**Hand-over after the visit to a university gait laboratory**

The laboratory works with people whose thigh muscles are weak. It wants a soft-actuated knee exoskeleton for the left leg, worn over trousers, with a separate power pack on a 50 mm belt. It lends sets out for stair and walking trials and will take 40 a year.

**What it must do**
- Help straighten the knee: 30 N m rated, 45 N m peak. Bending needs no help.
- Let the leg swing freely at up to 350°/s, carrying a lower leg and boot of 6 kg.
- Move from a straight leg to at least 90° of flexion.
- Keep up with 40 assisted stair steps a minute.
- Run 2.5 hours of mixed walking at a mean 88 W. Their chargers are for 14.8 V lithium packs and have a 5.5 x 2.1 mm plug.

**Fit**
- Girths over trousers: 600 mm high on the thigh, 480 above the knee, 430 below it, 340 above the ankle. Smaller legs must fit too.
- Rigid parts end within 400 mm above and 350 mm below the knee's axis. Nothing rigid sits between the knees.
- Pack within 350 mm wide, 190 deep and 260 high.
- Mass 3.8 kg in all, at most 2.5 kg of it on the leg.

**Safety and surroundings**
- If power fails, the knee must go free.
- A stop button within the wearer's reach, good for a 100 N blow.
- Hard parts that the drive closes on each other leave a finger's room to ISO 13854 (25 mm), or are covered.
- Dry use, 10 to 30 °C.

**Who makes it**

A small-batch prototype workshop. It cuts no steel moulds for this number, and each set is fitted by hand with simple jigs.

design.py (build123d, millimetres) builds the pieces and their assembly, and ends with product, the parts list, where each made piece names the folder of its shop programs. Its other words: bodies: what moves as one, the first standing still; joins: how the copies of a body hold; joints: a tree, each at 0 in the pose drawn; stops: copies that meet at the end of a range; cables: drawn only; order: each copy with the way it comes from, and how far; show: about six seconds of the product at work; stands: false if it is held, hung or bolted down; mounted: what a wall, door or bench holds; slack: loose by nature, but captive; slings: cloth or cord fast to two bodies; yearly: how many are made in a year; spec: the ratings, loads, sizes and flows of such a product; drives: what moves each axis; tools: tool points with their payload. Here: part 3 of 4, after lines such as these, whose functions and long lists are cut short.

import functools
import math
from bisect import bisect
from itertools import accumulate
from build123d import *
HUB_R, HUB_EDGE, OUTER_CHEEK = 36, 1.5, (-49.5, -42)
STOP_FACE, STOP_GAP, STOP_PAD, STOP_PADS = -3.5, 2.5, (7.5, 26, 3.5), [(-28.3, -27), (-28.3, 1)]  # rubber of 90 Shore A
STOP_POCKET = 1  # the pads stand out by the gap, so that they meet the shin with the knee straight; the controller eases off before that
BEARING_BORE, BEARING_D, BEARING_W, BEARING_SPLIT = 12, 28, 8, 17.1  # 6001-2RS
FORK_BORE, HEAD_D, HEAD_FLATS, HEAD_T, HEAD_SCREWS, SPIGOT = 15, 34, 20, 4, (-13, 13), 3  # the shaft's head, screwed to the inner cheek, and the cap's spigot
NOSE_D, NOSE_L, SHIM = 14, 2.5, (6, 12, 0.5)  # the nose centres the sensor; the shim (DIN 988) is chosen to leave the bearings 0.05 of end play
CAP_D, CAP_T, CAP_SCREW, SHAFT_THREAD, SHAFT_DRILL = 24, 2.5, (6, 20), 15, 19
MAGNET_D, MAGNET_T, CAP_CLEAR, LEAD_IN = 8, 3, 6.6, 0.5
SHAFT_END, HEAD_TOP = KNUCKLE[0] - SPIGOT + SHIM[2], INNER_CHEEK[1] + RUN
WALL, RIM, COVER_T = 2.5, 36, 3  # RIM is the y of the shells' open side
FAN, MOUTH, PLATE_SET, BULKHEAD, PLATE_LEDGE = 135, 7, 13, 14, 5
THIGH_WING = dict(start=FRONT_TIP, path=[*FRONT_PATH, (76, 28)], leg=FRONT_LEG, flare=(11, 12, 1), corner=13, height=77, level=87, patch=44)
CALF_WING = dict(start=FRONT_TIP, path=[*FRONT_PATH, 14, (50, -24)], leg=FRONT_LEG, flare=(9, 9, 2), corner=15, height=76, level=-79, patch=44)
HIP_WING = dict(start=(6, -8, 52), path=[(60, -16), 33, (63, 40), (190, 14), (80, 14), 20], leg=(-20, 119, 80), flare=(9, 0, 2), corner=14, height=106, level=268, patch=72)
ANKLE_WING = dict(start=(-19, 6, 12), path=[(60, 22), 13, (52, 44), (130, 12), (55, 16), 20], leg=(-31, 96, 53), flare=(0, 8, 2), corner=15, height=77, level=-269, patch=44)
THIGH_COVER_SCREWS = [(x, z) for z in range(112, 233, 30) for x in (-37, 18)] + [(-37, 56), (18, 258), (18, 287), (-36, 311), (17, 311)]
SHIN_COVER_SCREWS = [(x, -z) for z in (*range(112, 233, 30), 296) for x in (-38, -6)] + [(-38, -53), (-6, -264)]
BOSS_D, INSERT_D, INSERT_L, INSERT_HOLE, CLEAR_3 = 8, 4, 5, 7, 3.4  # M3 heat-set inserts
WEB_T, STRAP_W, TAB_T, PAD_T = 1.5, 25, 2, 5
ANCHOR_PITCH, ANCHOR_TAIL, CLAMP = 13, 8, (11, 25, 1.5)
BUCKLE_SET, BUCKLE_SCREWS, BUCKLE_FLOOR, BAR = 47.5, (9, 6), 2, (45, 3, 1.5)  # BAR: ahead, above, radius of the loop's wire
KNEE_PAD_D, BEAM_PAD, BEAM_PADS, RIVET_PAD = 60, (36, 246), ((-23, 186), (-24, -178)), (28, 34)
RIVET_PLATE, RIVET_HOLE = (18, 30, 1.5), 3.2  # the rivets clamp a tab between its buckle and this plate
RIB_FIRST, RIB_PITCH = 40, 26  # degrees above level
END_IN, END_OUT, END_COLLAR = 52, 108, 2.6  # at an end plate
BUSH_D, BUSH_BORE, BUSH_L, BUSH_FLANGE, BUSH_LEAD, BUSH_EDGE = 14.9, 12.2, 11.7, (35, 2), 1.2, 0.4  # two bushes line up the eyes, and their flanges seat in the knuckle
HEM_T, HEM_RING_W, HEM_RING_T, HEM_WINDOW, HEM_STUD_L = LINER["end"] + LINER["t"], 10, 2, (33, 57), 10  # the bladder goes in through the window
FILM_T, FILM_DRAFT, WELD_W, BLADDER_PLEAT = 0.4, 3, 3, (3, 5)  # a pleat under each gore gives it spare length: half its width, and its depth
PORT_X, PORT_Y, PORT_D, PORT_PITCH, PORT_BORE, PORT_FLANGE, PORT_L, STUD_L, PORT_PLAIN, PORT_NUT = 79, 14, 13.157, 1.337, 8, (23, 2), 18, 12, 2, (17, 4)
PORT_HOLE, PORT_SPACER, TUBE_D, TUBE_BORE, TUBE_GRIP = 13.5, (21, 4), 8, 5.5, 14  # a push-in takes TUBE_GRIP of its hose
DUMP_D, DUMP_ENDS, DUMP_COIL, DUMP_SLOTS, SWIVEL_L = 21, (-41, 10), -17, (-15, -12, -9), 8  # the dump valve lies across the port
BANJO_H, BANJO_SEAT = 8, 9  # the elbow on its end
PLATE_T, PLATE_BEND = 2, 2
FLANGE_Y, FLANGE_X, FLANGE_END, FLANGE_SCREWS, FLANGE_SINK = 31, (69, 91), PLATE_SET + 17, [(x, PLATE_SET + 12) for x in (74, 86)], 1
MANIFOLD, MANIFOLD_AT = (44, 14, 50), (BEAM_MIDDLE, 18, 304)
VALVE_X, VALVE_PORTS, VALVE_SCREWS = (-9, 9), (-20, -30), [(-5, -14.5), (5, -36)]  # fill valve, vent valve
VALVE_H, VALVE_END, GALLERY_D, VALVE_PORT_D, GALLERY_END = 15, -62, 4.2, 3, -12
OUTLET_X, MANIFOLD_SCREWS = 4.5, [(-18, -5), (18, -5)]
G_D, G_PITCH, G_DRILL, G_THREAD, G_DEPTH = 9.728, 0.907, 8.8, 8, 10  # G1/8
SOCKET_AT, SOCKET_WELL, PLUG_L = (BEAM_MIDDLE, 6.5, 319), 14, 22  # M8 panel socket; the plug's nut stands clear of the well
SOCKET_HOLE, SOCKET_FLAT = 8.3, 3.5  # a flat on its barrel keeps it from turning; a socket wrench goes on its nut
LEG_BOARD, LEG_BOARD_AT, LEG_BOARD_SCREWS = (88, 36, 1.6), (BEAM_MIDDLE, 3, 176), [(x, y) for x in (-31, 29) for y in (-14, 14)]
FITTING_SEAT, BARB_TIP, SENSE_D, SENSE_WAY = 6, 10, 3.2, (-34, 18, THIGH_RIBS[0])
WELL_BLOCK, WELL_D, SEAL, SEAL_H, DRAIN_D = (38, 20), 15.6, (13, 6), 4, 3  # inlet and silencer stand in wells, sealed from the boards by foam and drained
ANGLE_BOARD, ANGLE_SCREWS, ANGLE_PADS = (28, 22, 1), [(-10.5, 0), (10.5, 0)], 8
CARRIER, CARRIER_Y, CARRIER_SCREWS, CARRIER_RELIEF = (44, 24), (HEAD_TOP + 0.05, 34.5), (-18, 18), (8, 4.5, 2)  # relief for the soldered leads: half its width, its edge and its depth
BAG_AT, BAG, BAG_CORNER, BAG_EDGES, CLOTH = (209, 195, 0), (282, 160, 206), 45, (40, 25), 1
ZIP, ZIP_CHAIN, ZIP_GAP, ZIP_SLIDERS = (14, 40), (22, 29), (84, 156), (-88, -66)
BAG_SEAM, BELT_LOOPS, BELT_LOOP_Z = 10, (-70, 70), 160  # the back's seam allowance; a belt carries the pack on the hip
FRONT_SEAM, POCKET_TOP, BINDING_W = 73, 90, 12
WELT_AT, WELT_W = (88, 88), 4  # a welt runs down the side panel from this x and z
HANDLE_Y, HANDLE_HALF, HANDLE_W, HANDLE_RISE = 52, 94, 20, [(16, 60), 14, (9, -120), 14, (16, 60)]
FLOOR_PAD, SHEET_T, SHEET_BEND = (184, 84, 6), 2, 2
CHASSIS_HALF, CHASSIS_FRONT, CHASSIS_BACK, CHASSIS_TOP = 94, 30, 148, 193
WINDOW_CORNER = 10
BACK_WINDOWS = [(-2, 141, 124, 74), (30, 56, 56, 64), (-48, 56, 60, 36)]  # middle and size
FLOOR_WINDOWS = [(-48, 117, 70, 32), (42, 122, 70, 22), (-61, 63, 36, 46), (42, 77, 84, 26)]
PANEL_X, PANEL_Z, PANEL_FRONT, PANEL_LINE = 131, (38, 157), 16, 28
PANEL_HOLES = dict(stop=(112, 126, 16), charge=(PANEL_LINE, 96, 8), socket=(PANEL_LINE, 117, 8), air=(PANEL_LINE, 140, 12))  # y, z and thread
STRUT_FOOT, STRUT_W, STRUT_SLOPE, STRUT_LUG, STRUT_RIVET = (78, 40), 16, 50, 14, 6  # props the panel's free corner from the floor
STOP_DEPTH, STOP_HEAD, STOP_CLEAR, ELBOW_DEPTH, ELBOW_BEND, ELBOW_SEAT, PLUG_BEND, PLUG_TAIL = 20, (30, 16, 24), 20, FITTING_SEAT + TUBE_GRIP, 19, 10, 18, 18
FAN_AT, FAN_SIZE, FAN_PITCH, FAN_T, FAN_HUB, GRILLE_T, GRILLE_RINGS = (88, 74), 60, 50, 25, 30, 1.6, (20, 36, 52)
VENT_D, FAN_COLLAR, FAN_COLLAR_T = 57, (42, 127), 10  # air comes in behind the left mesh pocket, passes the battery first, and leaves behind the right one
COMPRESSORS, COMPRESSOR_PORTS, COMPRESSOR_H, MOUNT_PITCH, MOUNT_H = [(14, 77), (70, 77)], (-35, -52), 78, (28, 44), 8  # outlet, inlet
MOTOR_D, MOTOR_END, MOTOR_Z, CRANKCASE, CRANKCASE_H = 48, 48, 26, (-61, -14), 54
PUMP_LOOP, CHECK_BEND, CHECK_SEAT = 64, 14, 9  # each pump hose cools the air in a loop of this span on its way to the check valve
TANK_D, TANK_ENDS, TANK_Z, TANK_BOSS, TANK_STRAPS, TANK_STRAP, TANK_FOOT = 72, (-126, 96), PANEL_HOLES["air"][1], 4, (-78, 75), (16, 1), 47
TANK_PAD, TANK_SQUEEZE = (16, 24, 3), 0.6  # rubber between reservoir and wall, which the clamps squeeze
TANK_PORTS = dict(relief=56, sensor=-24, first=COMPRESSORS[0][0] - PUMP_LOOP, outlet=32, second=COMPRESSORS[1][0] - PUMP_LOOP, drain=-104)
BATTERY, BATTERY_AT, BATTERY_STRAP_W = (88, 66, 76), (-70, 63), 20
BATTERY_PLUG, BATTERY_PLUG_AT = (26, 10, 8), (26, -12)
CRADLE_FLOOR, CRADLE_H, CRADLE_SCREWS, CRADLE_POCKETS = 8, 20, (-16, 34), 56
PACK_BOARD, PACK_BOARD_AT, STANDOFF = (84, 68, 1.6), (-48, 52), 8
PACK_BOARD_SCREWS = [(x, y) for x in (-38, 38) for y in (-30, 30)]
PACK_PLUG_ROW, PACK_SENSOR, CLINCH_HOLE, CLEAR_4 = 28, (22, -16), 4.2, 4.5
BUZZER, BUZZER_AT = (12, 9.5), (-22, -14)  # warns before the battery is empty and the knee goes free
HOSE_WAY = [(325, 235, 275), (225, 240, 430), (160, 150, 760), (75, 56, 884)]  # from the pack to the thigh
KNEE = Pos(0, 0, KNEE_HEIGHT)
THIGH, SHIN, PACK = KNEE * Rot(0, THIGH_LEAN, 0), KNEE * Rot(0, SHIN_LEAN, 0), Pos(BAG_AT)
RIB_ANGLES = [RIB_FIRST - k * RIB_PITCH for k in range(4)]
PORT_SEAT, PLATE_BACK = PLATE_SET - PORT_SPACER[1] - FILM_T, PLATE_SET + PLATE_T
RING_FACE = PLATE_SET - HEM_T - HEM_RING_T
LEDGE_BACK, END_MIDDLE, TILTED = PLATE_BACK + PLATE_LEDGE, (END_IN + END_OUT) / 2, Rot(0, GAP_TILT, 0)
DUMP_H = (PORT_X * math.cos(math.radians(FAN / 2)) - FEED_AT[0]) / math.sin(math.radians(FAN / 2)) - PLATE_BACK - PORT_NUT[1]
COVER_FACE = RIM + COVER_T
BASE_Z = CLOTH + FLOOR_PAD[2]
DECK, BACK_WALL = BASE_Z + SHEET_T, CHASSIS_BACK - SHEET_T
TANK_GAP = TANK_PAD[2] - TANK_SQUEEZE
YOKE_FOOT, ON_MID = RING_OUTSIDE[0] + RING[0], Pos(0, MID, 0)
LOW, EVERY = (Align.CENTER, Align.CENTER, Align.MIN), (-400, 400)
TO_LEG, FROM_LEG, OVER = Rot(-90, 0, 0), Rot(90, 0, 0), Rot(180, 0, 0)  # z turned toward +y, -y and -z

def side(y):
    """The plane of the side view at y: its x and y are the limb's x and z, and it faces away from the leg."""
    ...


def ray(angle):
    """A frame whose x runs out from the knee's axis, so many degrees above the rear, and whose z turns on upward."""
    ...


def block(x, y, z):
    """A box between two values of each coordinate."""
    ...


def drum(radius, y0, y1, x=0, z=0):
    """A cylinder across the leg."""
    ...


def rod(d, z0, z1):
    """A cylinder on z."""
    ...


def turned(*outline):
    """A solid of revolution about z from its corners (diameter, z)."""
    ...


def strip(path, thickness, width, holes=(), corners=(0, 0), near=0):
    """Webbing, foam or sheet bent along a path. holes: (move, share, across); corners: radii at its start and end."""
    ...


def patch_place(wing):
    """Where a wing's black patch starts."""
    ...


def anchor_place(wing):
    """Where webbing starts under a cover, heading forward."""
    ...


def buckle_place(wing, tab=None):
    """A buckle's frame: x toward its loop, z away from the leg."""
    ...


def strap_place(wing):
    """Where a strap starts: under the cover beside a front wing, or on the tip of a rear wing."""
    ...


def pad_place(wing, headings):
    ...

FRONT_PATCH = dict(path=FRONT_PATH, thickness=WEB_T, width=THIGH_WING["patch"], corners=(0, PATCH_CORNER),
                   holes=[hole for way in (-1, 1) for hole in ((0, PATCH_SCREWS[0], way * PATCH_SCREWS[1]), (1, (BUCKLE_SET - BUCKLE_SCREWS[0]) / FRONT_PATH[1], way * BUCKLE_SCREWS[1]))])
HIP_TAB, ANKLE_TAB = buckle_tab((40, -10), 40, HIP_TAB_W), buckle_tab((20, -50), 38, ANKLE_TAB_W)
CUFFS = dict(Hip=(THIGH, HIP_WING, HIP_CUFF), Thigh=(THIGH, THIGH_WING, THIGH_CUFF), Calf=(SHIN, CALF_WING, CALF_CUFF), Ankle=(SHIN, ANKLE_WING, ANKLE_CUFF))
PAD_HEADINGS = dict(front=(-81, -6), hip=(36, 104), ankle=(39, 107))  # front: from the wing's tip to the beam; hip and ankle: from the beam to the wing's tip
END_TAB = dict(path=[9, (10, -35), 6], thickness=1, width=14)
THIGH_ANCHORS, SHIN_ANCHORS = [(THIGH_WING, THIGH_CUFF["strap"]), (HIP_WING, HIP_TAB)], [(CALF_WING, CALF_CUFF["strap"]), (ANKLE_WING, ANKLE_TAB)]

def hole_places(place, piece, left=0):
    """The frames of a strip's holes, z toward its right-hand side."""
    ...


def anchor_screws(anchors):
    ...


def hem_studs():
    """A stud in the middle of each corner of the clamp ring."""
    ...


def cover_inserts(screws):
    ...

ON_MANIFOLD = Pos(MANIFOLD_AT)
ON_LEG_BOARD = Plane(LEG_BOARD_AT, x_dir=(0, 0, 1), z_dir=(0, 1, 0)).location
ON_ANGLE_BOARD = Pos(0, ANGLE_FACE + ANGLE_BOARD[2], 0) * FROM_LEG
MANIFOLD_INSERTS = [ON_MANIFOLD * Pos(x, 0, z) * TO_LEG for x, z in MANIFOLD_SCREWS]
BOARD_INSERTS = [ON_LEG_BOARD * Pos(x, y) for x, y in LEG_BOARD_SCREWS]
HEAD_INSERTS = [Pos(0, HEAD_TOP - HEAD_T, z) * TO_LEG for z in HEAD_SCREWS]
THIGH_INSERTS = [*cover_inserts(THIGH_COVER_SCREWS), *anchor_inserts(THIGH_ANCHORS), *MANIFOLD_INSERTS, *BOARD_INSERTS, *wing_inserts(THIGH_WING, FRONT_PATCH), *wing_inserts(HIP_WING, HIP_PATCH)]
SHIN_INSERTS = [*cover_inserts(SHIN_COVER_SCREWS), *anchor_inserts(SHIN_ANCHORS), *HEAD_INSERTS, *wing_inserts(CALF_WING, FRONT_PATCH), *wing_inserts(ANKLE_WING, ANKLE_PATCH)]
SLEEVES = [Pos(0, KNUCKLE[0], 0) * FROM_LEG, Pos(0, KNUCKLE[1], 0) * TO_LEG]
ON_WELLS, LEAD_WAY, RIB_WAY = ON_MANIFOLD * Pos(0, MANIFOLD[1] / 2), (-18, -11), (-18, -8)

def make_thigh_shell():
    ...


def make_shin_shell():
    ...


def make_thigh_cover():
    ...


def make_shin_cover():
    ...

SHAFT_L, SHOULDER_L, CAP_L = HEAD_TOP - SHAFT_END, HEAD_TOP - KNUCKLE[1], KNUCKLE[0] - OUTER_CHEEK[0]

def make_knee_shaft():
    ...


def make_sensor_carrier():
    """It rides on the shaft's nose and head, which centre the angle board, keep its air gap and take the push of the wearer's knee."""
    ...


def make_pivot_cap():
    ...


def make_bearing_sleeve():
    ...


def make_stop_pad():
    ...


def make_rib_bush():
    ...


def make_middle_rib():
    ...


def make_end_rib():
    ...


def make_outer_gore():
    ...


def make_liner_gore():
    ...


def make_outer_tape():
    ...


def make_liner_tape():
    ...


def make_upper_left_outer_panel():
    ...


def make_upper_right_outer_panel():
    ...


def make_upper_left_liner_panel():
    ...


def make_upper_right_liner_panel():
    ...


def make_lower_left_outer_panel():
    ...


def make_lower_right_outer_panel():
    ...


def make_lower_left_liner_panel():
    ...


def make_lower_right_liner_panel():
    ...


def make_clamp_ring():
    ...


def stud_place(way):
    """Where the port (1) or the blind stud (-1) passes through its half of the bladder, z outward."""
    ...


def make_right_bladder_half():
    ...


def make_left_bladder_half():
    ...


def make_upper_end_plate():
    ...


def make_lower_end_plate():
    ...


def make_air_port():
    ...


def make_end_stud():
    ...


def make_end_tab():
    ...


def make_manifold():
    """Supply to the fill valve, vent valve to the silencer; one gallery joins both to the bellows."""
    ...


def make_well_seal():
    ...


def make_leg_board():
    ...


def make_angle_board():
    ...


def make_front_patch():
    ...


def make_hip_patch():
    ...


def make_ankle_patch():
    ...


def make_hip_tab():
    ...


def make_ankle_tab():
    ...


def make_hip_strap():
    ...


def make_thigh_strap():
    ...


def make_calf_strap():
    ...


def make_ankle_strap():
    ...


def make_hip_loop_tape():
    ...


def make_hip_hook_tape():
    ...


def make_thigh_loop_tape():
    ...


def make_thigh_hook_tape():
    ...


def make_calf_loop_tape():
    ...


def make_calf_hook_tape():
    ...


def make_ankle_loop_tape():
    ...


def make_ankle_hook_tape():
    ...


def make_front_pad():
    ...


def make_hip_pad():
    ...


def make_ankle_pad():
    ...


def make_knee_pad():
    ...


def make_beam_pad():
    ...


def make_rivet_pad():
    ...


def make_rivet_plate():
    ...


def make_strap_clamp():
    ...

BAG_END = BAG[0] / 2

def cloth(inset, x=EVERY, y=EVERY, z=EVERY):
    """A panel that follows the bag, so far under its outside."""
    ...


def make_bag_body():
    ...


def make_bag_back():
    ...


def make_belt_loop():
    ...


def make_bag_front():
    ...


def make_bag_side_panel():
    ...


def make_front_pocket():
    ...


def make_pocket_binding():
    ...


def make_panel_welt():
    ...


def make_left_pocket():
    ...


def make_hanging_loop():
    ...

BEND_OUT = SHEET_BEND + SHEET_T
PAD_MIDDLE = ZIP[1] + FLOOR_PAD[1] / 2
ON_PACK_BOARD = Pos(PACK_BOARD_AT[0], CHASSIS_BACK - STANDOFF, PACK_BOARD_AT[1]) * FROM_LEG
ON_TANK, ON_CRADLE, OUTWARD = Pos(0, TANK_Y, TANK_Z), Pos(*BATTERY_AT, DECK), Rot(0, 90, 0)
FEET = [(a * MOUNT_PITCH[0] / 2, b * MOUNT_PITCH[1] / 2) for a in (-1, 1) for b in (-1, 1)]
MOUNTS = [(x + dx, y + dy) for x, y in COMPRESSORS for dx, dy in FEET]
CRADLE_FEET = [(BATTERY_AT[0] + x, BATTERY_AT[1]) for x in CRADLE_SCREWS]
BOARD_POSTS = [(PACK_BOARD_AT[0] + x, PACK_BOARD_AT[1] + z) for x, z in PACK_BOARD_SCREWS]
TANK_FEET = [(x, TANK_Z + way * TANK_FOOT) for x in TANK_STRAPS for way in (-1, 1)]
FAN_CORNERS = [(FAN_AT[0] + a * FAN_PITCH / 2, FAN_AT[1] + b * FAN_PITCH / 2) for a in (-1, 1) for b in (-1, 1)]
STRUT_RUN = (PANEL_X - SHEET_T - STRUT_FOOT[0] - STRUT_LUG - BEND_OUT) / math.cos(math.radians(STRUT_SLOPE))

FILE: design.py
STRUT = dict(path=[STRUT_LUG, (BEND_OUT, STRUT_SLOPE), STRUT_RUN, (BEND_OUT, 90 - STRUT_SLOPE), STRUT_LUG + 4], thickness=SHEET_T, width=STRUT_W,
             holes=[(0, STRUT_RIVET / STRUT_LUG, 0), (4, 1 - STRUT_RIVET / (STRUT_LUG + 4), 0)], corners=(3, 3))
ON_STRUT = Pos(*STRUT_FOOT, DECK) * FROM_LEG
STRUT_RIVETS = [place * OVER for place in hole_places(ON_STRUT, STRUT, SHEET_T)]
BASE_HOLES = [(*spot, CLEAR_4) for spot in MOUNTS] + [(*spot, CLEAR_3) for spot in CRADLE_FEET]
STRUT_HOLES = [(STRUT_RIVETS[0].position.X, STRUT_FOOT[1], CLEAR_3), (STRUT_FOOT[1], STRUT_RIVETS[1].position.Z, CLEAR_3)]
BACK_HOLES = [(*spot, CLINCH_HOLE) for spot in BOARD_POSTS + TANK_FEET]
SIDE_HOLES = [(*FAN_AT, VENT_D), *[(*spot, CLEAR_3) for spot in FAN_CORNERS], *[(y, z, d + 0.3) for y, z, d in PANEL_HOLES.values()], STRUT_HOLES[1]]
STRAP_LEG, STRAP_FOOT = TANK_D / 2 + TANK_GAP - 2 * TANK_STRAP[1], TANK_FOOT + 5 - TANK_D / 2 - 2 * TANK_STRAP[1]
TANK_CLAMP = dict(path=[STRAP_FOOT, (2 * TANK_STRAP[1], 90), STRAP_LEG, (TANK_D / 2, -180), STRAP_LEG, (2 * TANK_STRAP[1], 90), STRAP_FOOT], thickness=TANK_STRAP[1],
                  width=TANK_STRAP[0], holes=[(0, 5 / STRAP_FOOT, 0), (6, 1 - 5 / STRAP_FOOT, 0)], corners=(2, 2))
LOOP_TURN, LOOP_W, LOOP_H = (2 + WEB_T, 90), BATTERY[1] - 4, BATTERY[2] + CRADLE_FLOOR - 6
BATTERY_STRAP = dict(path=[LOOP_W - 10, LOOP_TURN, LOOP_H, LOOP_TURN, LOOP_W, LOOP_TURN, LOOP_H + WEB_T + 0.1, LOOP_TURN, LOOP_W - 5], thickness=WEB_T, width=BATTERY_STRAP_W)


def on_panel(name, depth=0):
    """The frame of a fitting in the side panel, z outward."""
    return Pos(PANEL_X - depth, *PANEL_HOLES[name][:2]) * OUTWARD


def tank_port(name):
    """The frame of a port, z outward: the drain is underneath, the others face the front."""
    return ON_TANK * Pos(TANK_PORTS[name], 0, 0) * (OVER if name == "drain" else FROM_LEG) * Pos(0, 0, TANK_D / 2 + TANK_BOSS)


def make_chassis():
    with BuildPart() as chassis:
        add(Plane((0, CHASSIS_FRONT, BASE_Z), x_dir=(0, 1, 0), z_dir=(1, 0, 0)).location
            * strip([CHASSIS_BACK - CHASSIS_FRONT - BEND_OUT, (BEND_OUT, 90), CHASSIS_TOP - BASE_Z - BEND_OUT], SHEET_T, 2 * CHASSIS_HALF, corners=(5, 5)))
        add(Pos(CHASSIS_HALF, CHASSIS_BACK, sum(PANEL_Z) / 2) * OVER
            * strip([PANEL_X - CHASSIS_HALF - BEND_OUT, (BEND_OUT, 90), CHASSIS_BACK - PANEL_FRONT - BEND_OUT], SHEET_T, PANEL_Z[1] - PANEL_Z[0], corners=(0, 5)))
        add([Pos(x, y) * rod(d, BASE_Z, DECK) for x, y, d in BASE_HOLES + STRUT_HOLES[:1]], mode=Mode.SUBTRACT)
        for plane, windows in ((side(CHASSIS_BACK), BACK_WINDOWS), (Plane.XY.offset(BASE_Z), FLOOR_WINDOWS)):
            with BuildSketch(plane):
                for u, v, wide, high in windows:
                    with Locations((u, v)):
                        RectangleRounded(wide, high, WINDOW_CORNER)
            extrude(amount=SHEET_T, mode=Mode.SUBTRACT)
        add([drum(d / 2, BACK_WALL, CHASSIS_BACK, x, z) for x, z, d in BACK_HOLES], mode=Mode.SUBTRACT)
        add([Pos(PANEL_X, y, z) * OUTWARD * rod(d, -SHEET_T, 0) for y, z, d in SIDE_HOLES], mode=Mode.SUBTRACT)
    return chassis.part


def make_panel_strut():
    return strip(**STRUT)


def make_floor_pad():
    with BuildPart() as cushion:
        with BuildSketch():
            RectangleRounded(*FLOOR_PAD[:2], 8)
            with Locations(*[(x, y - PAD_MIDDLE) for x, y, _ in BASE_HOLES]):
                Circle(5, mode=Mode.SUBTRACT)
        extrude(amount=FLOOR_PAD[2])
    return cushion.part


def make_fan_collar():
    """Foam between the fan's panel and the bag's end: the fan blows out through the vent, and draws no air back through the zip's gap."""
    with BuildPart() as collar:
        with BuildSketch():
            with Locations((FAN_COLLAR[0], PANEL_Z[0])):
                RectangleRounded(FAN_COLLAR[1] - FAN_COLLAR[0], PANEL_Z[1] - PANEL_Z[0], 6, align=Align.MIN)
            with Locations(FAN_AT):
                RectangleRounded(FAN_SIZE, FAN_SIZE, 3, mode=Mode.SUBTRACT)
            with Locations(PANEL_HOLES["stop"][:2]):
                Circle(STOP_CLEAR / 2, mode=Mode.SUBTRACT)
        extrude(amount=FAN_COLLAR_T)
    return collar.part


def make_tank_pad():
    with BuildPart() as cushion:
        with BuildSketch():
            RectangleRounded(*TANK_PAD[:2], 2)
        extrude(amount=TANK_PAD[2])
    return cushion.part


def make_tank_clamp():
    return strip(**TANK_CLAMP)


def make_battery_cradle():
    long, wide = BATTERY[0] + 0.6, BATTERY[1] + 0.6
    with BuildPart() as cradle:
        with BuildSketch():
            RectangleRounded(long + 2 * WALL, wide + 2 * WALL, 3 + WALL)
        extrude(amount=CRADLE_H)
        with BuildSketch(Plane.XY.offset(CRADLE_FLOOR)):
            RectangleRounded(long, wide, 3)
        extrude(amount=CRADLE_H, mode=Mode.SUBTRACT)
        chamfer(cradle.faces().sort_by(Axis.Z)[-1].inner_wires()[0].edges(), 1)
        way = (-BATTERY_STRAP_W / 2 - 1, BATTERY_STRAP_W / 2 + 1)
        add(block(way, EVERY, EVERY) - block(way, (-LOOP_W / 2, LOOP_W / 2), (2, CRADLE_FLOOR)), mode=Mode.SUBTRACT)
        with BuildSketch(Plane.XY.offset(2)):
            with GridLocations(CRADLE_POCKETS, wide / 2 + 3, 2, 2):
                RectangleRounded(20, wide / 2 - 6, 3)
        extrude(amount=CRADLE_FLOOR - 2, mode=Mode.SUBTRACT)
        add([Pos(x, 0) * rod(INSERT_D, 0, INSERT_L + 1) for x in CRADLE_SCREWS], mode=Mode.SUBTRACT)
    return cradle.part


def make_battery_strap():
    return strip(**BATTERY_STRAP)


# ================================================================ bought parts
def screw(d, length, head, key):
    """A screw from its head's corners (diameter, z), with a hexagon socket."""
    with BuildPart() as part:
        add(turned((0, head[0][1]), (0, -length), (0.77 * d, -length), (d, 0.12 * d - length), *head[::-1]))
        with BuildSketch(Plane.XY.offset(head[0][1])):
            RegularPolygon(key / 2, 6, major_radius=False)
        extrude(amount=-0.35 * d, mode=Mode.SUBTRACT)
    return part.part


def button_screw(d, length):
    return screw(d, length, [(0.85 * d, 0.55 * d), (1.4 * d, 0.4 * d), (1.73 * d, 0.22 * d), (1.9 * d, 0.08 * d), (1.9 * d, 0), (d, 0)], 0.65 * d)


def flat_screw(d, length):
    return screw(d, length, [(2.24 * d, 0), (d, -0.62 * d)], 2 * d / 3)


def cap_screw(d, length):
    return screw(d, length, [(2 * d - 1, d), (2 * d - 0.5, 0.9 * d), (2 * d - 0.5, 0), (d, 0)], d - 0.5)


def pan_screw(d, length):
    return screw(d, length, [(1.2 * d, 0.8 * d), (2 * d, 0.35 * d), (2 * d, 0), (d, 0)], 0.6 * d)


def sleeve(bore, d, z0, z1):
    return turned((bore, z0), (d, z0), (d, z1), (bore, z1))


def hexagon(flats, z0, z1, bore=0):
    with BuildPart() as part:
        with BuildSketch(Plane.XY.offset(z0)):
            RegularPolygon(flats / 2, 6, major_radius=False)
            if bore:
                Circle(bore / 2, mode=Mode.SUBTRACT)
        extrude(amount=z1 - z0)
    return part.part


def solid_rivet(grip):
    return turned((0, 1.8), (0, -grip - 1.8), (3.4, -grip - 1.3), (5.25, -grip), (3, -grip), (3, 0), (5.25, 0), (3.4, 1.3))


def make_lock_nut():
    with BuildPart() as nut:
        add([hexagon(5.5, 0, 2.4, 3), turned((3, 2.4), (5.2, 2.4), (4.4, 4), (3, 4))])
    return nut.part


def make_clinch_nut():
    return turned((3, -0.9), (CLINCH_HOLE, -0.9), (CLINCH_HOLE, 0), (6.3, 0), (6.3, 1.5), (3, 1.5))


LEVER_PIN, LOOP_ROOT, LOOP_HALF = (18, 4.6), (27.5, 5.5), STRAP_W / 2 + 2


def make_buckle_base():
    with BuildPart() as base:
        with BuildSketch():
            RectangleRounded(36, 35, 5, align=(Align.MIN, Align.CENTER))
        extrude(amount=7.5)
        fillet(base.edges().group_by(Axis.Z)[-1], 2)
        add([block((4.5, 40), (-12.5, 12.5), (BUCKLE_FLOOR, 9)), block((24.5, 40), EVERY, (BUCKLE_FLOOR, 9))], mode=Mode.SUBTRACT)
        add([Pos(BUCKLE_SCREWS[0], way * BUCKLE_SCREWS[1]) * rod(RIVET_HOLE, 0, BUCKLE_FLOOR) for way in (-1, 1)], mode=Mode.SUBTRACT)
        add(drum(1.25, -15, 15, *LEVER_PIN), mode=Mode.SUBTRACT)
    return base.part


def make_buckle_lever():
    with BuildPart() as lever:
        with BuildSketch(side(0)):
            Polygon((14, BUCKLE_FLOOR + 0.5), (31.5, BUCKLE_FLOOR), (31.5, 8.5), (22, 10), (14, 11), align=None)
        extrude(amount=12.2, both=True)
        fillet(lever.edges().filter_by(Axis.Y), 1.5)
        # Ridges for the thumb, and a slot behind them.
        add([drum(0.6, -10, 10, x, 13.5 - 0.158 * x) for x in (24.5, 27, 29.5)])
        add(block((16.5, 19.5), (-8, 8), (8.5, 12)), mode=Mode.SUBTRACT)
        add(drum(1.25, -15, 15, *LEVER_PIN))
        add(drum(BAR[2], -15, 15, *LOOP_ROOT), mode=Mode.SUBTRACT)
    return lever.part

def make_buckle_loop():
    reach = Vector(BAR[0] - LOOP_ROOT[0], 0, BAR[1] - LOOP_ROOT[1])
    with BuildSketch(Plane(Vector(LOOP_ROOT[0], 0, LOOP_ROOT[1]) + reach / 2, x_dir=reach, z_dir=reach.cross(Vector(0, 1, 0)))) as ring:
        RectangleRounded(reach.length, 2 * LOOP_HALF, 2)
    with BuildPart() as loop:
        with BuildSketch(Plane(ring.sketch.wire() @ 0, z_dir=ring.sketch.wire() % 0)):
            Circle(BAR[2])
        sweep(path=ring.sketch.wire())
    return loop.part


def make_valve():
    with BuildPart() as valve:
        add(block((-8, 8), (-VALVE_H, 0), (-40, -10)))
        add(Pos(0, -VALVE_H / 2) * rod(14.5, VALVE_END, -40))
        add([drum(1.35, -VALVE_H, 0, x, z) for x, z in VALVE_SCREWS] + [drum(VALVE_PORT_D / 2, -4, 0, 0, z) for z in VALVE_PORTS], mode=Mode.SUBTRACT)
    return valve.part


def push_fitting(tube, thread=G_D, bore=5, stub=6.5):
    """A straight push-in fitting; the tube's end lies FITTING_SEAT above its shoulder."""
    return turned((bore, -stub), (thread, -stub), (thread, 0), (tube + 6, 0), (tube + 6, 2 * tube + 2), (tube + 4, 2 * tube + 2), (tube + 4, 2 * tube + 4), (tube, 2 * tube + 4),
                  (tube, FITTING_SEAT), (bore, FITTING_SEAT))


DUMP_END, DUMP_TAP = Pos(0, DUMP_ENDS[1], DUMP_H) * TO_LEG, Pos(0, 0, DUMP_H + DUMP_D / 2 + 0.5)


def make_dump_valve():
    """Its inlet, below, is always open to the end port and the gauge port; the poppet opens it to the slots."""
    with BuildPart() as valve:
        add([drum(DUMP_D / 2, DUMP_COIL, DUMP_ENDS[1], 0, DUMP_H), drum(DUMP_D / 2 - 1, DUMP_ENDS[0], DUMP_COIL, 0, DUMP_H)])
        add([drum(DUMP_D, y, y + 1.5, 0, DUMP_H) - drum(DUMP_D / 2 - 2, y, y + 1.5, 0, DUMP_H) for y in DUMP_SLOTS], mode=Mode.SUBTRACT)
        add([hexagon(PORT_NUT[0], 0, SWIVEL_L), rod(14.5, 0, DUMP_H), DUMP_TAP * rod(10, -5, 0)])
        add([rod(PORT_D, 0, SWIVEL_L), rod(PORT_BORE, 0, DUMP_H + 4), DUMP_TAP * rod(5, -DUMP_D / 2, 0)], mode=Mode.SUBTRACT)
        add([DUMP_END * rod(G_D, -5.5, 0), DUMP_END * rod(TUBE_BORE, -DUMP_ENDS[1], 0)], mode=Mode.SUBTRACT)
    return valve.part


def angle_fitting(tube, bore, bend, seat, grip, stub):
    """A G1/8 stud with a swivelling push-in on its side, toward +y. The hose's end lies so far from the axis: seat."""
    with BuildPart() as fitting:
        add([rod(G_D, -stub, 0), rod(14, 0, bend + 8), drum(tube / 2 + 2.5, 0, seat + grip, 0, bend)])
        add([rod(bore + 0.5, -stub, bend + 3), drum(bore / 2, 0, seat, 0, bend), drum(tube / 2, seat, seat + grip, 0, bend), hexagon(5, bend + 5, bend + 8)], mode=Mode.SUBTRACT)
    return fitting.part


def make_feed_elbow():
    return angle_fitting(TUBE_D, TUBE_BORE, BANJO_H, BANJO_SEAT, TUBE_GRIP, 5)


def make_check_valve():
    return angle_fitting(6, 4, CHECK_BEND, CHECK_SEAT, 12, 6.5)


def make_drain_cock():
    with BuildPart() as cock:
        add([turned((0, -6.5), (G_D, -6.5), (G_D, 0), (11, 0), (11, 18), (5, 18), (5, 21), (15, 21), (15, 25), (0, 25)), hexagon(14, 0, 5)])
        add(Pos(0, 0, 12) * OUTWARD * rod(4, -12, 0))
    return cock.part


def make_silencer():
    with BuildPart() as silencer:
        add(turned((0, 3), (5, 3), (5, -6.5), (G_D, -6.5), (G_D, 0), (14, 0), (14, 4), (12, 4), (10, 19), (0, 19)))
        add(block((-7, 7), (-0.6, 0.6), (17, 19)), mode=Mode.SUBTRACT)
    return silencer.part


def barb(thread, stub):
    with BuildPart() as part:
        add(turned((1.2, -stub), (thread, -stub), (thread, 0), (thread + 2, 0), (thread + 2, 3), (2, 3), (2, 7), (2.6, 7), (1.8, BARB_TIP), (1.2, BARB_TIP)))
        add(hexagon(thread + 3, 0, 3, 1.2))
    return part.part


def make_blanking_plug():
    return screw(5, 4, [(7, 2.5), (8, 2), (8, 0), (5, 0)], 2.5)


def make_panel_socket():
    with BuildPart() as socket:
        add(turned((0, -10), (6, -10), (6, -8), (8, -8), (8, 0), (11, 0), (11, 2), (8, 2), (8, 8), (5.5, 8), (5.5, 3), (0, 3)))
        add(block((SOCKET_FLAT, 9), EVERY, (-10, 0)), mode=Mode.SUBTRACT)
    return socket.part


def cable_plug(length):
    return turned((0, 3), (5.5, 3), (5.5, 8), (8, 8), (8, 3), (10, 3), (10, 12), (9, 12), (9, length), (0, length))


def make_angled_plug():
    with BuildPart() as plug:
        add(cable_plug(PLUG_BEND + 5))
        add(Pos(0, 0, PLUG_BEND) * drum(4, 0, PLUG_TAIL))
    return plug.part


def make_charge_jack():
    return turned((0, -13), (6.5, -13), (6.5, -8), (8, -8), (8, 0), (10, 0), (10, 2), (5.6, 2), (5.6, -8), (2.1, -8), (2.1, 1), (0, 1))


def make_stop_switch():
    head, low, high = STOP_HEAD
    return turned((0, -STOP_DEPTH), (13, -STOP_DEPTH), (13, -12), (16, -12), (16, 0), (19, 0), (19, 12), (12, 12), (12, low), (head, low), (head - 2, high - 4), (head / 2, high - 1), (0, high))


def make_air_elbow():
    with BuildPart() as elbow:
        add([rod(12, -ELBOW_DEPTH, ELBOW_BEND + 7), hexagon(15, 0, 4), Pos(0, 0, ELBOW_BEND) * drum(6.5, 0, ELBOW_SEAT + TUBE_GRIP)])
        add([rod(TUBE_D, -ELBOW_DEPTH, -6), rod(5, -6, ELBOW_BEND + 2), Pos(0, 0, ELBOW_BEND) * drum(2.4, 0, ELBOW_SEAT), Pos(0, 0, ELBOW_BEND) * drum(TUBE_D / 2, ELBOW_SEAT, 30)], mode=Mode.SUBTRACT)
    return elbow.part


def make_fan():
    with BuildPart() as fan:
        with BuildSketch():
            RectangleRounded(FAN_SIZE, FAN_SIZE, 3)
            Circle(FAN_SIZE / 2 - 1, mode=Mode.SUBTRACT)
            with GridLocations(FAN_PITCH, FAN_PITCH, 2, 2):
                Circle(CLEAR_3 / 2, mode=Mode.SUBTRACT)
            Circle(FAN_HUB / 2)
            with PolarLocations((FAN_SIZE + FAN_HUB) / 4 - 0.5, 7):
                Rectangle((FAN_SIZE - FAN_HUB) / 2, 2)
        extrude(amount=FAN_T)
    return fan.part


def make_fan_grille():
    with BuildPart() as grille:
        with BuildSketch():
            for d in reversed(GRILLE_RINGS):
                Circle((d + GRILLE_T) / 2)
                Circle((d - GRILLE_T) / 2, mode=Mode.SUBTRACT)
            for turn in (45, -45):
                Rectangle(FAN_PITCH * math.sqrt(2), GRILLE_T, rotation=turn)
            with GridLocations(FAN_PITCH, FAN_PITCH, 2, 2):
                Circle(CLEAR_3 / 2 + GRILLE_T)
                Circle(CLEAR_3 / 2, mode=Mode.SUBTRACT)
        extrude(amount=GRILLE_T)
    return grille.part


def make_buzzer():
    d, high = BUZZER
    return turned((0, 0), (d, 0), (d, high), (2, high), (2, high - 1.5), (0, high - 1.5))


def make_compressor():
    with BuildPart() as compressor:
        add([block((-MOTOR_D / 2, MOTOR_D / 2), CRANKCASE, (0, CRANKCASE_H)), block((-20, 20), (CRANKCASE[1], 30), (0, 12)), drum(MOTOR_D / 2 - 0.5, CRANKCASE[1], MOTOR_END, 0, MOTOR_Z)])
        # Cylinder, fins and head
        add(Pos(0, sum(CRANKCASE) / 2) * rod(34, CRANKCASE_H, COMPRESSOR_H))
        for z, thick in ((CRANKCASE_H + 3, 2), (CRANKCASE_H + 8, 2), (COMPRESSOR_H - 11, 11)):
            with BuildSketch(Plane.XY.offset(z)):
                with Locations((0, sum(CRANKCASE) / 2)):
                    RectangleRounded(MOTOR_D - 2, MOTOR_D - 2, 6)
            extrude(amount=thick)
        add([Pos(0, y) * rod(G_D, COMPRESSOR_H - G_THREAD, COMPRESSOR_H) for y in COMPRESSOR_PORTS], mode=Mode.SUBTRACT)
        add([Pos(foot) * rod(4, 0, 8) for foot in FEET], mode=Mode.SUBTRACT)
    return compressor.part


def make_rubber_mount():
    return turned((0, 5), (4, 5), (4, 0), (12, 0), (12, MOUNT_H), (4, MOUNT_H), (4, MOUNT_H + 6), (0, MOUNT_H + 6))


def make_intake_filter():
    return turned((0, 20), (4, 20), (4, 0), (6, 0), (6, 12), (15, 13), (15, 27), (13, 29), (0, 29))


def make_reservoir():
    ports = [ON_TANK.inverse() * tank_port(name) for name in TANK_PORTS]
    with BuildPart() as tank:
        add(OUTWARD * rod(TANK_D, *TANK_ENDS))
        fillet(tank.edges().filter_by(GeomType.CIRCLE), 12)
        add([port * rod(16, -10, 0) for port in ports])
        with BuildPart(mode=Mode.SUBTRACT) as room:
            add(OUTWARD * rod(TANK_D - 3, TANK_ENDS[0] + 1.5, TANK_ENDS[1] - 1.5))
            fillet(room.edges().filter_by(GeomType.CIRCLE), 10.5)
        add([port * rod(G_D, -10, 0) for port in ports], mode=Mode.SUBTRACT)
    return tank.part


def make_relief_valve():
    with BuildPart() as valve:
        add(turned((0, 4), (4, 4), (4, -6.5), (G_D, -6.5), (G_D, 0), (12, 0), (12, 24), (4, 24), (4, 30), (0, 30)))
        add(hexagon(14, 0, 6, 5))
    return valve.part


def make_battery():
    with BuildPart() as battery:
        Box(*BATTERY, align=LOW)
        fillet(battery.edges(), 4)
    return battery.part


def make_battery_plug():
    with BuildPart() as plug:
        Box(*BATTERY_PLUG, align=LOW)
        chamfer(plug.edges().filter_by(Axis.Z).group_by(Axis.X)[0], 2)
    return plug.part


def make_zip():
    """Tapes, chain and two sliders; its ends stop short of each other beside the port panel."""
    middle = sum(ZIP_CHAIN) / 2
    lean = math.degrees(math.asin(1 - middle / BAG_EDGES[0]))
    with BuildPart() as fastener:
        add([cloth(0, y=ZIP), cloth(-CLOTH, y=ZIP_CHAIN)])
        add(block((0, 300), EVERY, ZIP_GAP), mode=Mode.SUBTRACT)
        for x, way in zip(ZIP_SLIDERS, (-1, 1)):
            on_chain = Pos(x, BAG_EDGES[0], BAG[2] - BAG_EDGES[0]) * Rot(lean, 0, 0) * Pos(0, 0, BAG_EDGES[0] - 0.5)
            add([on_chain * block((-6, 6), (-5, 5), (0, 5)), on_chain * block((-3, 3), (-20, 0), (3.5, 5))])
    return fastener.part


def make_cord_lock():
    return turned((0, 0), (9, 0), (9, 1), (3, 1), (3, 6), (9, 7), (10, 11), (8, 15), (0, 16))


# ================================================================ hoses, as they lie in the product
UPPER_PLATE, LOWER_PLATE = THIGH * ray(FAN / 2), SHIN * ray(-FAN / 2)
END_FRAMES = [UPPER_PLATE * ON_MID, LOWER_PLATE * ON_MID * OVER]
ON_PORT, ON_STUD = [KNEE * ON_MID * stud_place(way) for way in (1, -1)]
NUT_SEAT = Pos(0, 0, PLATE_BACK - PORT_SEAT)
ON_DUMP, THIGH_BLOCK = ON_PORT * NUT_SEAT * Pos(0, 0, PORT_NUT[1]), THIGH * ON_MANIFOLD
VALVES = [THIGH_BLOCK * Pos(x, 0) for x in VALVE_X]
INLET, EXHAUST = [valve * Pos(0, MANIFOLD[1] / 2) for valve in VALVES]
ON_OUTLET, ON_SENSE = THIGH_BLOCK * Pos(OUTLET_X, MANIFOLD[1] / 2, -MANIFOLD[2]) * OVER, ON_DUMP * DUMP_TAP
ON_FEED = ON_DUMP * DUMP_END * Rot(0, 0, 180 + FAN / 2)
ON_AIR_ELBOW = PACK * on_panel("air") * Rot(0, 0, 90)  # it points up, away from the stop switch
PUMPS = [PACK * Pos(x, y, DECK + MOUNT_H) for x, y in COMPRESSORS]
PUMP_OUTLETS, PUMP_INLETS = [[pump * Pos(0, y, COMPRESSOR_H) for pump in PUMPS] for y in COMPRESSOR_PORTS]
SEATED = Pos(0, 0, FITTING_SEAT)
SUPPLY_WAY = (ON_AIR_ELBOW * Pos(0, ELBOW_SEAT, ELBOW_BEND) * TO_LEG, INLET * SEATED, (35, 25), HOSE_WAY)


def heading(place):
    """The z of a place, as a direction."""
    return Plane(place).z_dir


def hose_line(start, end, straights, way=()):
    """The way of a hose between two mouths. It leaves each along its z, straight for a length, and passes through some points."""
    first, last = [(mouth * Pos(0, 0, length)).position for mouth, length in zip((start, end), straights)]
    with BuildLine() as line:
        Line(start.position, first)
        Spline(first, *way, last, tangents=(heading(start), -heading(end)), tangent_scalars=(1, 1)) if way else TangentArc(first, last, tangent=heading(start))
        Line(last, end.position)
    return line.wire()


def hose(d, bore, start, *way):
    path = hose_line(start, *way)
    with BuildPart() as part:
        with BuildSketch(Plane(start)):
            Circle(d / 2)
            Circle(bore / 2, mode=Mode.SUBTRACT)
        sweep(path=path)
    return part.part


def corner_hose(d, bore, start, end, radius):
    """A hose with one square bend."""
    apart = end.position - start.position
    return hose(d, bore, start, end, (apart.dot(heading(start)) - radius, -apart.dot(heading(end)) - radius))


def make_feed_hose():
    return sleeve(TUBE_BORE, TUBE_D, 0, ((ON_OUTLET * SEATED).position - (ON_FEED * Pos(0, BANJO_SEAT, BANJO_H)).position).length)


def make_pump_hose():
    start, end = PUMP_OUTLETS[0] * SEATED, PACK * tank_port("first") * Pos(0, CHECK_SEAT, CHECK_BEND) * TO_LEG
    return hose(6, 4, start, end, (end.position.Z - start.position.Z + TUBE_GRIP, TUBE_GRIP))


def make_tank_hose():
    return corner_hose(TUBE_D, TUBE_BORE, PACK * tank_port("outlet") * SEATED, PACK * on_panel("air", FITTING_SEAT) * OVER, 19.5)


def make_supply_hose():
    return hose(TUBE_D, TUBE_BORE, *SUPPLY_WAY)


# ================================================================ where the copies lie
UP = Location()
ON_SOCKET, PACK_BACK = THIGH * Pos(SOCKET_AT), PACK * Pos(0, BACK_WALL, 0)
ON_SHAFT, ON_CAP = SHIN * Pos(0, HEAD_TOP, 0) * TO_LEG, SHIN * Pos(0, OUTER_CHEEK[0], 0) * FROM_LEG
ON_CARRIER = THIGH * Pos(0, CARRIER_Y[0], 0) * TO_LEG
RIBS = [KNEE * ON_MID * ray(angle) * (OVER if k > 1 else UP) for k, angle in enumerate(RIB_ANGLES)]
GORES = [KNEE * ON_MID * ray(angle - RIB_PITCH / 2) for angle in RIB_ANGLES[:-1]]
ON_UPPER_END, ON_LOWER_END = RIBS[::3]
BUSHES = [KNEE * ON_MID * turn * Pos(0, 0, BUSH_L) for turn in (FROM_LEG, TO_LEG)]
TAB_SEAT = Pos(END_OUT - 0.4, 0, MOUTH - END_TAB["thickness"]) * FROM_LEG
BUCKLES = dict(hip=THIGH * buckle_place(HIP_WING, HIP_TAB), thigh=THIGH * buckle_place(THIGH_WING), calf=SHIN * buckle_place(CALF_WING), ankle=SHIN * buckle_place(ANKLE_WING, ANKLE_TAB))
ON_BATTERY = PACK * ON_CRADLE * Pos(0, 0, CRADLE_FLOOR)
ON_FAN = PACK * Pos(PANEL_X - SHEET_T, *FAN_AT) * Rot(0, -90, 0)
ON_BATTERY_PLUG = ON_BATTERY * Pos(*BATTERY_PLUG_AT, BATTERY[2])
CORNER = Pos(BAG_CORNER - BAG_END, HANDLE_Y, BAG[2] - BAG_CORNER)


def on_cuff(name, tape=None):
    """Where a cuff's strap, or its loop or hook tape, starts."""
    limb, wing, parts = CUFFS[name]
    return limb * (parts[f"{tape}_place"] if tape else strap_place(wing))


def on_wing_tip(limb, wing):
    return limb * strap_place(wing) * Pos(ANCHOR_TAIL, 0) * FROM_LEG


def clamp_screws(clamp):
    return [clamp * Pos(0, way * ANCHOR_PITCH / 2, CLAMP[2]) for way in (-1, 1)]


def buckle_fixings(name):
    return [BUCKLES[name] * Pos(BUCKLE_SCREWS[0], way * BUCKLE_SCREWS[1], BUCKLE_FLOOR) for way in (-1, 1)]


def cover_screws(limb, screws):
    return [limb * place * Pos(0, 0, COVER_T) for place in cover_inserts(screws)]


def flange_seats(y, turn):
    return {limb: [plate * Pos(x, y, way * z) * turn for x, z in FLANGE_SCREWS] for limb, plate, way in (("thigh", UPPER_PLATE, 1), ("shin", LOWER_PLATE, -1))}


def hem_seats(z):
    return {limb: [frame * Pos(x, y, z) for x, y in hem_studs()] for limb, frame in zip(("thigh", "shin"), END_FRAMES)}


def patch_screws(limb, wing):
    return [limb * place for place in hole_places(patch_place(wing), FRONT_PATCH)[::2]]


HIP_CLAMP, ANKLE_CLAMP = on_wing_tip(THIGH, HIP_WING), on_wing_tip(SHIN, ANKLE_WING)
RIVET_PLATES = [BUCKLES[name] * Pos(BUCKLE_SCREWS[0], 0, -TAB_T) * OVER for name in ("hip", "ankle")]
RIVET_PADS, BUCKLE_GRIP = [place * Pos(3, 0, RIVET_PLATE[2]) for place in RIVET_PLATES], BUCKLE_FLOOR + TAB_T + RIVET_PLATE[2]
# Fasteners by the job that they do; each comes in along its own z.
SEATS = {
    "Insert": dict(thigh=[THIGH * place for place in THIGH_INSERTS], shin=[SHIN * place for place in SHIN_INSERTS], cradle=[PACK * Pos(*spot, DECK) * OVER for spot in CRADLE_FEET]),
    "Small screw": dict(carrier=[THIGH * ON_ANGLE_BOARD * Pos(spot) * OVER for spot in ANGLE_SCREWS]),
    "Countersunk screw": dict(thigh_cover=cover_screws(THIGH, THIGH_COVER_SCREWS), shin_cover=cover_screws(SHIN, SHIN_COVER_SCREWS),
                              shaft=[SHIN * place * Pos(0, 0, HEAD_T) for place in HEAD_INSERTS], **flange_seats(RIM - FLANGE_SINK, TO_LEG)),
    "Anchor screw": dict(thigh=cover_screws(THIGH, anchor_screws(THIGH_ANCHORS)), shin=cover_screws(SHIN, anchor_screws(SHIN_ANCHORS))),
    "Short button screw": dict(leg_board=[THIGH * place * Pos(0, 0, LEG_BOARD[2]) for place in BOARD_INSERTS], thigh=patch_screws(THIGH, THIGH_WING), shin=patch_screws(SHIN, CALF_WING),
                               pack_board=[PACK * ON_PACK_BOARD * Pos(*spot, PACK_BOARD[2]) for spot in PACK_BOARD_SCREWS],
                               tank=[PACK_BACK * Pos(x, -TANK_STRAP[1], z) * FROM_LEG for x, z in TANK_FEET], cradle=[PACK * Pos(*spot, BASE_Z) * OVER for spot in CRADLE_FEET]),
    "Button screw": dict(thigh=buckle_fixings("thigh"), shin=buckle_fixings("calf"), thigh_straps=clamp_screws(HIP_CLAMP), shin_straps=clamp_screws(ANKLE_CLAMP),
                         carrier=[THIGH * Pos(x, COVER_FACE - 2, 0) * TO_LEG for x in CARRIER_SCREWS]),
    "Buckle rivet": dict(thigh=buckle_fixings("hip"), shin=buckle_fixings("ankle")),
    "Rivet": dict(strut=[PACK * place for place in STRUT_RIVETS]),
    "Ring stud": hem_seats(RING_FACE),
    "Lock nut": dict(**hem_seats(PLATE_BACK), fan=[ON_FAN * Pos(z - FAN_AT[1], y - FAN_AT[0], FAN_T) for y, z in FAN_CORNERS]),
    "Strap clamp": dict(thigh=[HIP_CLAMP], shin=[ANKLE_CLAMP]),
    "Valve screw": dict(thigh=[valve * Pos(x, -VALVE_H, z) * FROM_LEG for valve in VALVES for x, z in VALVE_SCREWS]),
    "Manifold screw": dict(thigh=[THIGH * place * Pos(0, 0, MANIFOLD[1]) for place in MANIFOLD_INSERTS]),
    "Fan screw": dict(pack=[PACK * Pos(PANEL_X + GRILLE_T, y, z) * OUTWARD for y, z in FAN_CORNERS]),
    "Mount screw": dict(pack=[PACK * Pos(*spot, BASE_Z) * OVER for spot in MOUNTS]),
    "Standoff": dict(pack=[PACK * Pos(x, CHASSIS_BACK, z) * FROM_LEG for x, z in BOARD_POSTS]),
    "Clinch nut": dict(tank=[PACK * Pos(x, CHASSIS_BACK, z) * TO_LEG for x, z in TANK_FEET], **flange_seats(FLANGE_Y - PLATE_T, FROM_LEG)),
    "Large fitting": dict(inlet=[INLET], outlet=[ON_OUTLET], tank=[PACK * tank_port("outlet")]),
    "Small fitting": {f"pump {k}": list(ports) for k, ports in enumerate(zip(PUMP_OUTLETS, PUMP_INLETS), 1)},
    "Check valve": dict(tank=[PACK * tank_port(name) for name in ("first", "second")]),
    "Panel socket": dict(thigh=[ON_SOCKET], pack=[PACK * on_panel("socket")]),
    "Socket nut": dict(thigh=[ON_SOCKET * Pos(0, 0, -WALL) * OVER], pack=[PACK * on_panel(name, SHEET_T) * OVER for name in ("socket", "charge")]),
}


def seats(name):
    return [place for places in SEATS[name].values() for place in places]


if __name__ == "__main__":
    insert, standoff, clinch_nut, rivet = sleeve(3, INSERT_D, -INSERT_L, 0), sleeve(3, CLINCH_HOLE, 0, STANDOFF), make_clinch_nut(), solid_rivet(2 * SHEET_T)
    small_screw, countersunk_screw, anchor_screw, short_screw, strap_screw = pan_screw(2, 5), flat_screw(3, 8), flat_screw(3, 10), button_screw(3, 6), button_screw(3, 8)
    valve_screw, manifold_screw, fan_screw, mount_screw = cap_screw(2.5, 20), cap_screw(3, 20), cap_screw(3, 35), button_screw(4, 6)
    inner_ring, outer_ring = sleeve(BEARING_BORE, BEARING_SPLIT, 0, BEARING_W), sleeve(BEARING_SPLIT + 0.2, BEARING_D, 0, BEARING_W)
    buckle_base, buckle_lever, buckle_loop, strap_clamp = make_buckle_base(), make_buckle_lever(), make_buckle_loop(), make_strap_clamp()
    bearing_sleeve, stop_pad, rib_bush, end_rib, middle_rib, end_tab = make_bearing_sleeve(), make_stop_pad(), make_rib_bush(), make_end_rib(), make_middle_rib(), make_end_tab()
    outer_gore, liner_gore, clamp_ring, front_patch, front_pad, beam_pad = make_outer_gore(), make_liner_gore(), make_clamp_ring(), make_front_patch(), make_front_pad(), make_beam_pad()
    valve, large_fitting, small_fitting = make_valve(), push_fitting(TUBE_D), push_fitting(6)
    check_valve, lock_nut, ring_stud, buckle_rivet, rivet_plate = make_check_valve(), make_lock_nut(), rod(3, 0, HEM_STUD_L), solid_rivet(BUCKLE_GRIP), make_rivet_plate()
    panel_socket, socket_nut, hanging_loop, tank_clamp = make_panel_socket(), hexagon(11, 0, 2.5, 8), make_hanging_loop(), make_tank_clamp()
    compressor, rubber_mount, intake_filter, pump_hose = make_compressor(), make_rubber_mount(), make_intake_filter(), make_pump_hose()
    outer_tape, liner_tape, port_spacer, port_nut = make_outer_tape(), make_liner_tape(), sleeve(PORT_HOLE, PORT_SPACER[0], 0, PORT_SPACER[1]), hexagon(PORT_NUT[0], 0, PORT_NUT[1], PORT_D)
    rivet_pad, tank_pad, belt_loop = make_rivet_pad(), make_tank_pad(), make_belt_loop()
    assembly = Compound(children=[
        THIGH * make_thigh_shell(),  # Thigh shell-1
        SHIN * make_shin_shell(),  # Shin shell-1
        THIGH * make_thigh_cover(),  # Thigh cover-1
        SHIN * make_shin_cover(),  # Shin cover-1
        ON_SHAFT * make_knee_shaft(),  # Knee shaft-1
        ON_CAP * make_pivot_cap(),  # Pivot cap-1
        ON_CAP * Pos(0, 0, CAP_T) * flat_screw(*CAP_SCREW),  # Pivot screw-1
        ON_CAP * Pos(0, 0, SPIGOT - CAP_L) * sleeve(SHIM[0] + 0.1, SHIM[1], -SHIM[2], 0),  # Shim-1
        ON_SHAFT * Pos(0, 0, NOSE_L - MAGNET_T) * rod(MAGNET_D, 0, MAGNET_T),  # Magnet-1
        ON_CARRIER * make_sensor_carrier(),  # Sensor carrier-1
        *[THIGH * place * bearing_sleeve for place in SLEEVES],  # Bearing sleeve
        *[THIGH * place * Pos(0, 0, -BEARING_W) * outer_ring for place in SLEEVES],  # Bearing outer ring
        *[THIGH * place * Pos(0, 0, -BEARING_W) * inner_ring for place in SLEEVES],  # Bearing inner ring
        *[THIGH * TILTED * Pos(x, y, STOP_FACE + STOP_POCKET - STOP_PAD[2]) * stop_pad for x, y in STOP_PADS],  # Stop pad
        *[place * end_rib for place in RIBS[::3]],  # End rib
        *[place * middle_rib for place in RIBS[1:3]],  # Middle rib
        *[place * rib_bush for place in BUSHES],  # Rib bush
        ON_UPPER_END * make_upper_left_outer_panel(),  # Upper left outer panel-1
        ON_UPPER_END * make_upper_right_outer_panel(),  # Upper right outer panel-1
        ON_UPPER_END * make_upper_left_liner_panel(),  # Upper left liner panel-1
        ON_UPPER_END * make_upper_right_liner_panel(),  # Upper right liner panel-1
        *[place * outer_gore for place in GORES],  # Outer gore
        *[place * liner_gore for place in GORES],  # Liner gore
        *[place * outer_tape for place in RIBS[1:3]],  # Outer tape
        *[place * liner_tape for place in RIBS[1:3]],  # Liner tape
        ON_LOWER_END * make_lower_left_outer_panel(),  # Lower left outer panel-1
        ON_LOWER_END * make_lower_right_outer_panel(),  # Lower right outer panel-1
        ON_LOWER_END * make_lower_left_liner_panel(),  # Lower left liner panel-1
        ON_LOWER_END * make_lower_right_liner_panel(),  # Lower right liner panel-1
        KNEE * ON_MID * make_left_bladder_half(),  # Left bladder half-1
        KNEE * ON_MID * make_right_bladder_half(),  # Right bladder half-1
        *[place * Pos(0, 0, RING_FACE) * clamp_ring for place in END_FRAMES],  # Clamp ring
        UPPER_PLATE * make_upper_end_plate(),  # Upper end plate-1
        LOWER_PLATE * make_lower_end_plate(),  # Lower end plate-1
        *[place * TAB_SEAT * end_tab for place in END_FRAMES],  # End tab
        ON_PORT * make_air_port(),  # Air port-1

        ON_STUD * make_end_stud(),  # End stud-1
        *[place * NUT_SEAT * port_nut for place in (ON_PORT, ON_STUD)],  # Port nut
        *[place * Pos(0, 0, FILM_T) * port_spacer for place in (ON_PORT, ON_STUD)],  # Port spacer
        ON_DUMP * make_dump_valve(),  # Dump valve-1
        ON_FEED * make_feed_elbow(),  # Feed elbow-1
        ON_OUTLET * SEATED * make_feed_hose(),  # Feed hose-1
        make_supply_hose(),  # Supply hose-1
        THIGH * ON_WELLS * Pos(0, 0, (SEAL_H - SEAL[1]) / 2) * make_well_seal(),  # Well seal-1
        THIGH_BLOCK * make_manifold(),  # Manifold-1
        VALVES[0] * valve,  # Fill valve-1
        VALVES[1] * valve,  # Vent valve-1
        EXHAUST * make_silencer(),  # Silencer-1
        ON_SENSE * barb(5, 4),  # Sensor barb-1
        THIGH_BLOCK * Pos(MANIFOLD[0] / 2, MANIFOLD[1] / 2, VALVE_PORTS[1]) * OUTWARD * make_blanking_plug(),  # Blanking plug-1
        ON_SOCKET * cable_plug(PLUG_L),  # Straight plug-1
        THIGH * ON_LEG_BOARD * make_leg_board(),  # Leg board-1
        THIGH * ON_ANGLE_BOARD * make_angle_board(),  # Angle board-1
        *[limb * patch_place(wing) * front_patch for limb, wing in ((THIGH, THIGH_WING), (SHIN, CALF_WING))],  # Front patch
        THIGH * patch_place(HIP_WING) * make_hip_patch(),  # Hip patch-1
        SHIN * patch_place(ANKLE_WING) * make_ankle_patch(),  # Ankle patch-1
        THIGH * anchor_place(HIP_WING) * make_hip_tab(),  # Hip tab-1
        SHIN * anchor_place(ANKLE_WING) * make_ankle_tab(),  # Ankle tab-1
        on_cuff("Hip") * make_hip_strap(),  # Hip strap-1
        on_cuff("Thigh") * make_thigh_strap(),  # Thigh strap-1
        on_cuff("Calf") * make_calf_strap(),  # Calf strap-1
        on_cuff("Ankle") * make_ankle_strap(),  # Ankle strap-1
        on_cuff("Hip", "loop") * make_hip_loop_tape(),  # Hip loop tape-1
        on_cuff("Hip", "hook") * make_hip_hook_tape(),  # Hip hook tape-1
        on_cuff("Thigh", "loop") * make_thigh_loop_tape(),  # Thigh loop tape-1
        on_cuff("Thigh", "hook") * make_thigh_hook_tape(),  # Thigh hook tape-1
        on_cuff("Calf", "loop") * make_calf_loop_tape(),  # Calf loop tape-1
        on_cuff("Calf", "hook") * make_calf_hook_tape(),  # Calf hook tape-1
        on_cuff("Ankle", "loop") * make_ankle_loop_tape(),  # Ankle loop tape-1
        on_cuff("Ankle", "hook") * make_ankle_hook_tape(),  # Ankle hook tape-1
        *[place * buckle_base for place in BUCKLES.values()],  # Buckle base
        *[place * buckle_lever for place in BUCKLES.values()],  # Buckle lever
        *[place * buckle_loop for place in BUCKLES.values()],  # Buckle loop
        *[limb * pad_place(wing, PAD_HEADINGS["front"]) * front_pad for limb, wing in ((THIGH, THIGH_WING), (SHIN, CALF_WING))],  # Front pad
        THIGH * pad_place(HIP_WING, PAD_HEADINGS["hip"]) * make_hip_pad(),  # Hip pad-1
        SHIN * pad_place(ANKLE_WING, PAD_HEADINGS["ankle"]) * make_ankle_pad(),  # Ankle pad-1
        THIGH * Pos(0, COVER_FACE, 0) * TO_LEG * make_knee_pad(),  # Knee pad-1
        *[limb * Pos(x, COVER_FACE, z) * TO_LEG * beam_pad for limb, (x, z) in zip((THIGH, SHIN), BEAM_PADS)],  # Beam pad
        *[place * rivet_plate for place in RIVET_PLATES],  # Rivet plate
        *[place * rivet_pad for place in RIVET_PADS],  # Rivet pad
        PACK * make_bag_body(),  # Bag body-1
        PACK * make_bag_back(),  # Bag back-1
        *[PACK * Pos(x, BAG[1] - CLOTH, BELT_LOOP_Z) * OUTWARD * belt_loop for x in BELT_LOOPS],  # Belt loop
        PACK * make_bag_front(),  # Bag front-1
        PACK * make_bag_side_panel(),  # Bag side panel-1
        PACK * make_zip(),  # Zip-1
        PACK * make_front_pocket(),  # Front pocket-1
        PACK * Pos(FRONT_SEAM, -CLOTH, POCKET_TOP - BINDING_W / 2) * Rot(0, 0, 180) * make_pocket_binding(),  # Pocket binding-1
        PACK * Plane((WELT_AT[0], 0, WELT_AT[1]), x_dir=(0, 0, -1), z_dir=(-1, 0, 0)).location * make_panel_welt(),  # Panel welt-1
        PACK * make_left_pocket(),  # Left pocket-1
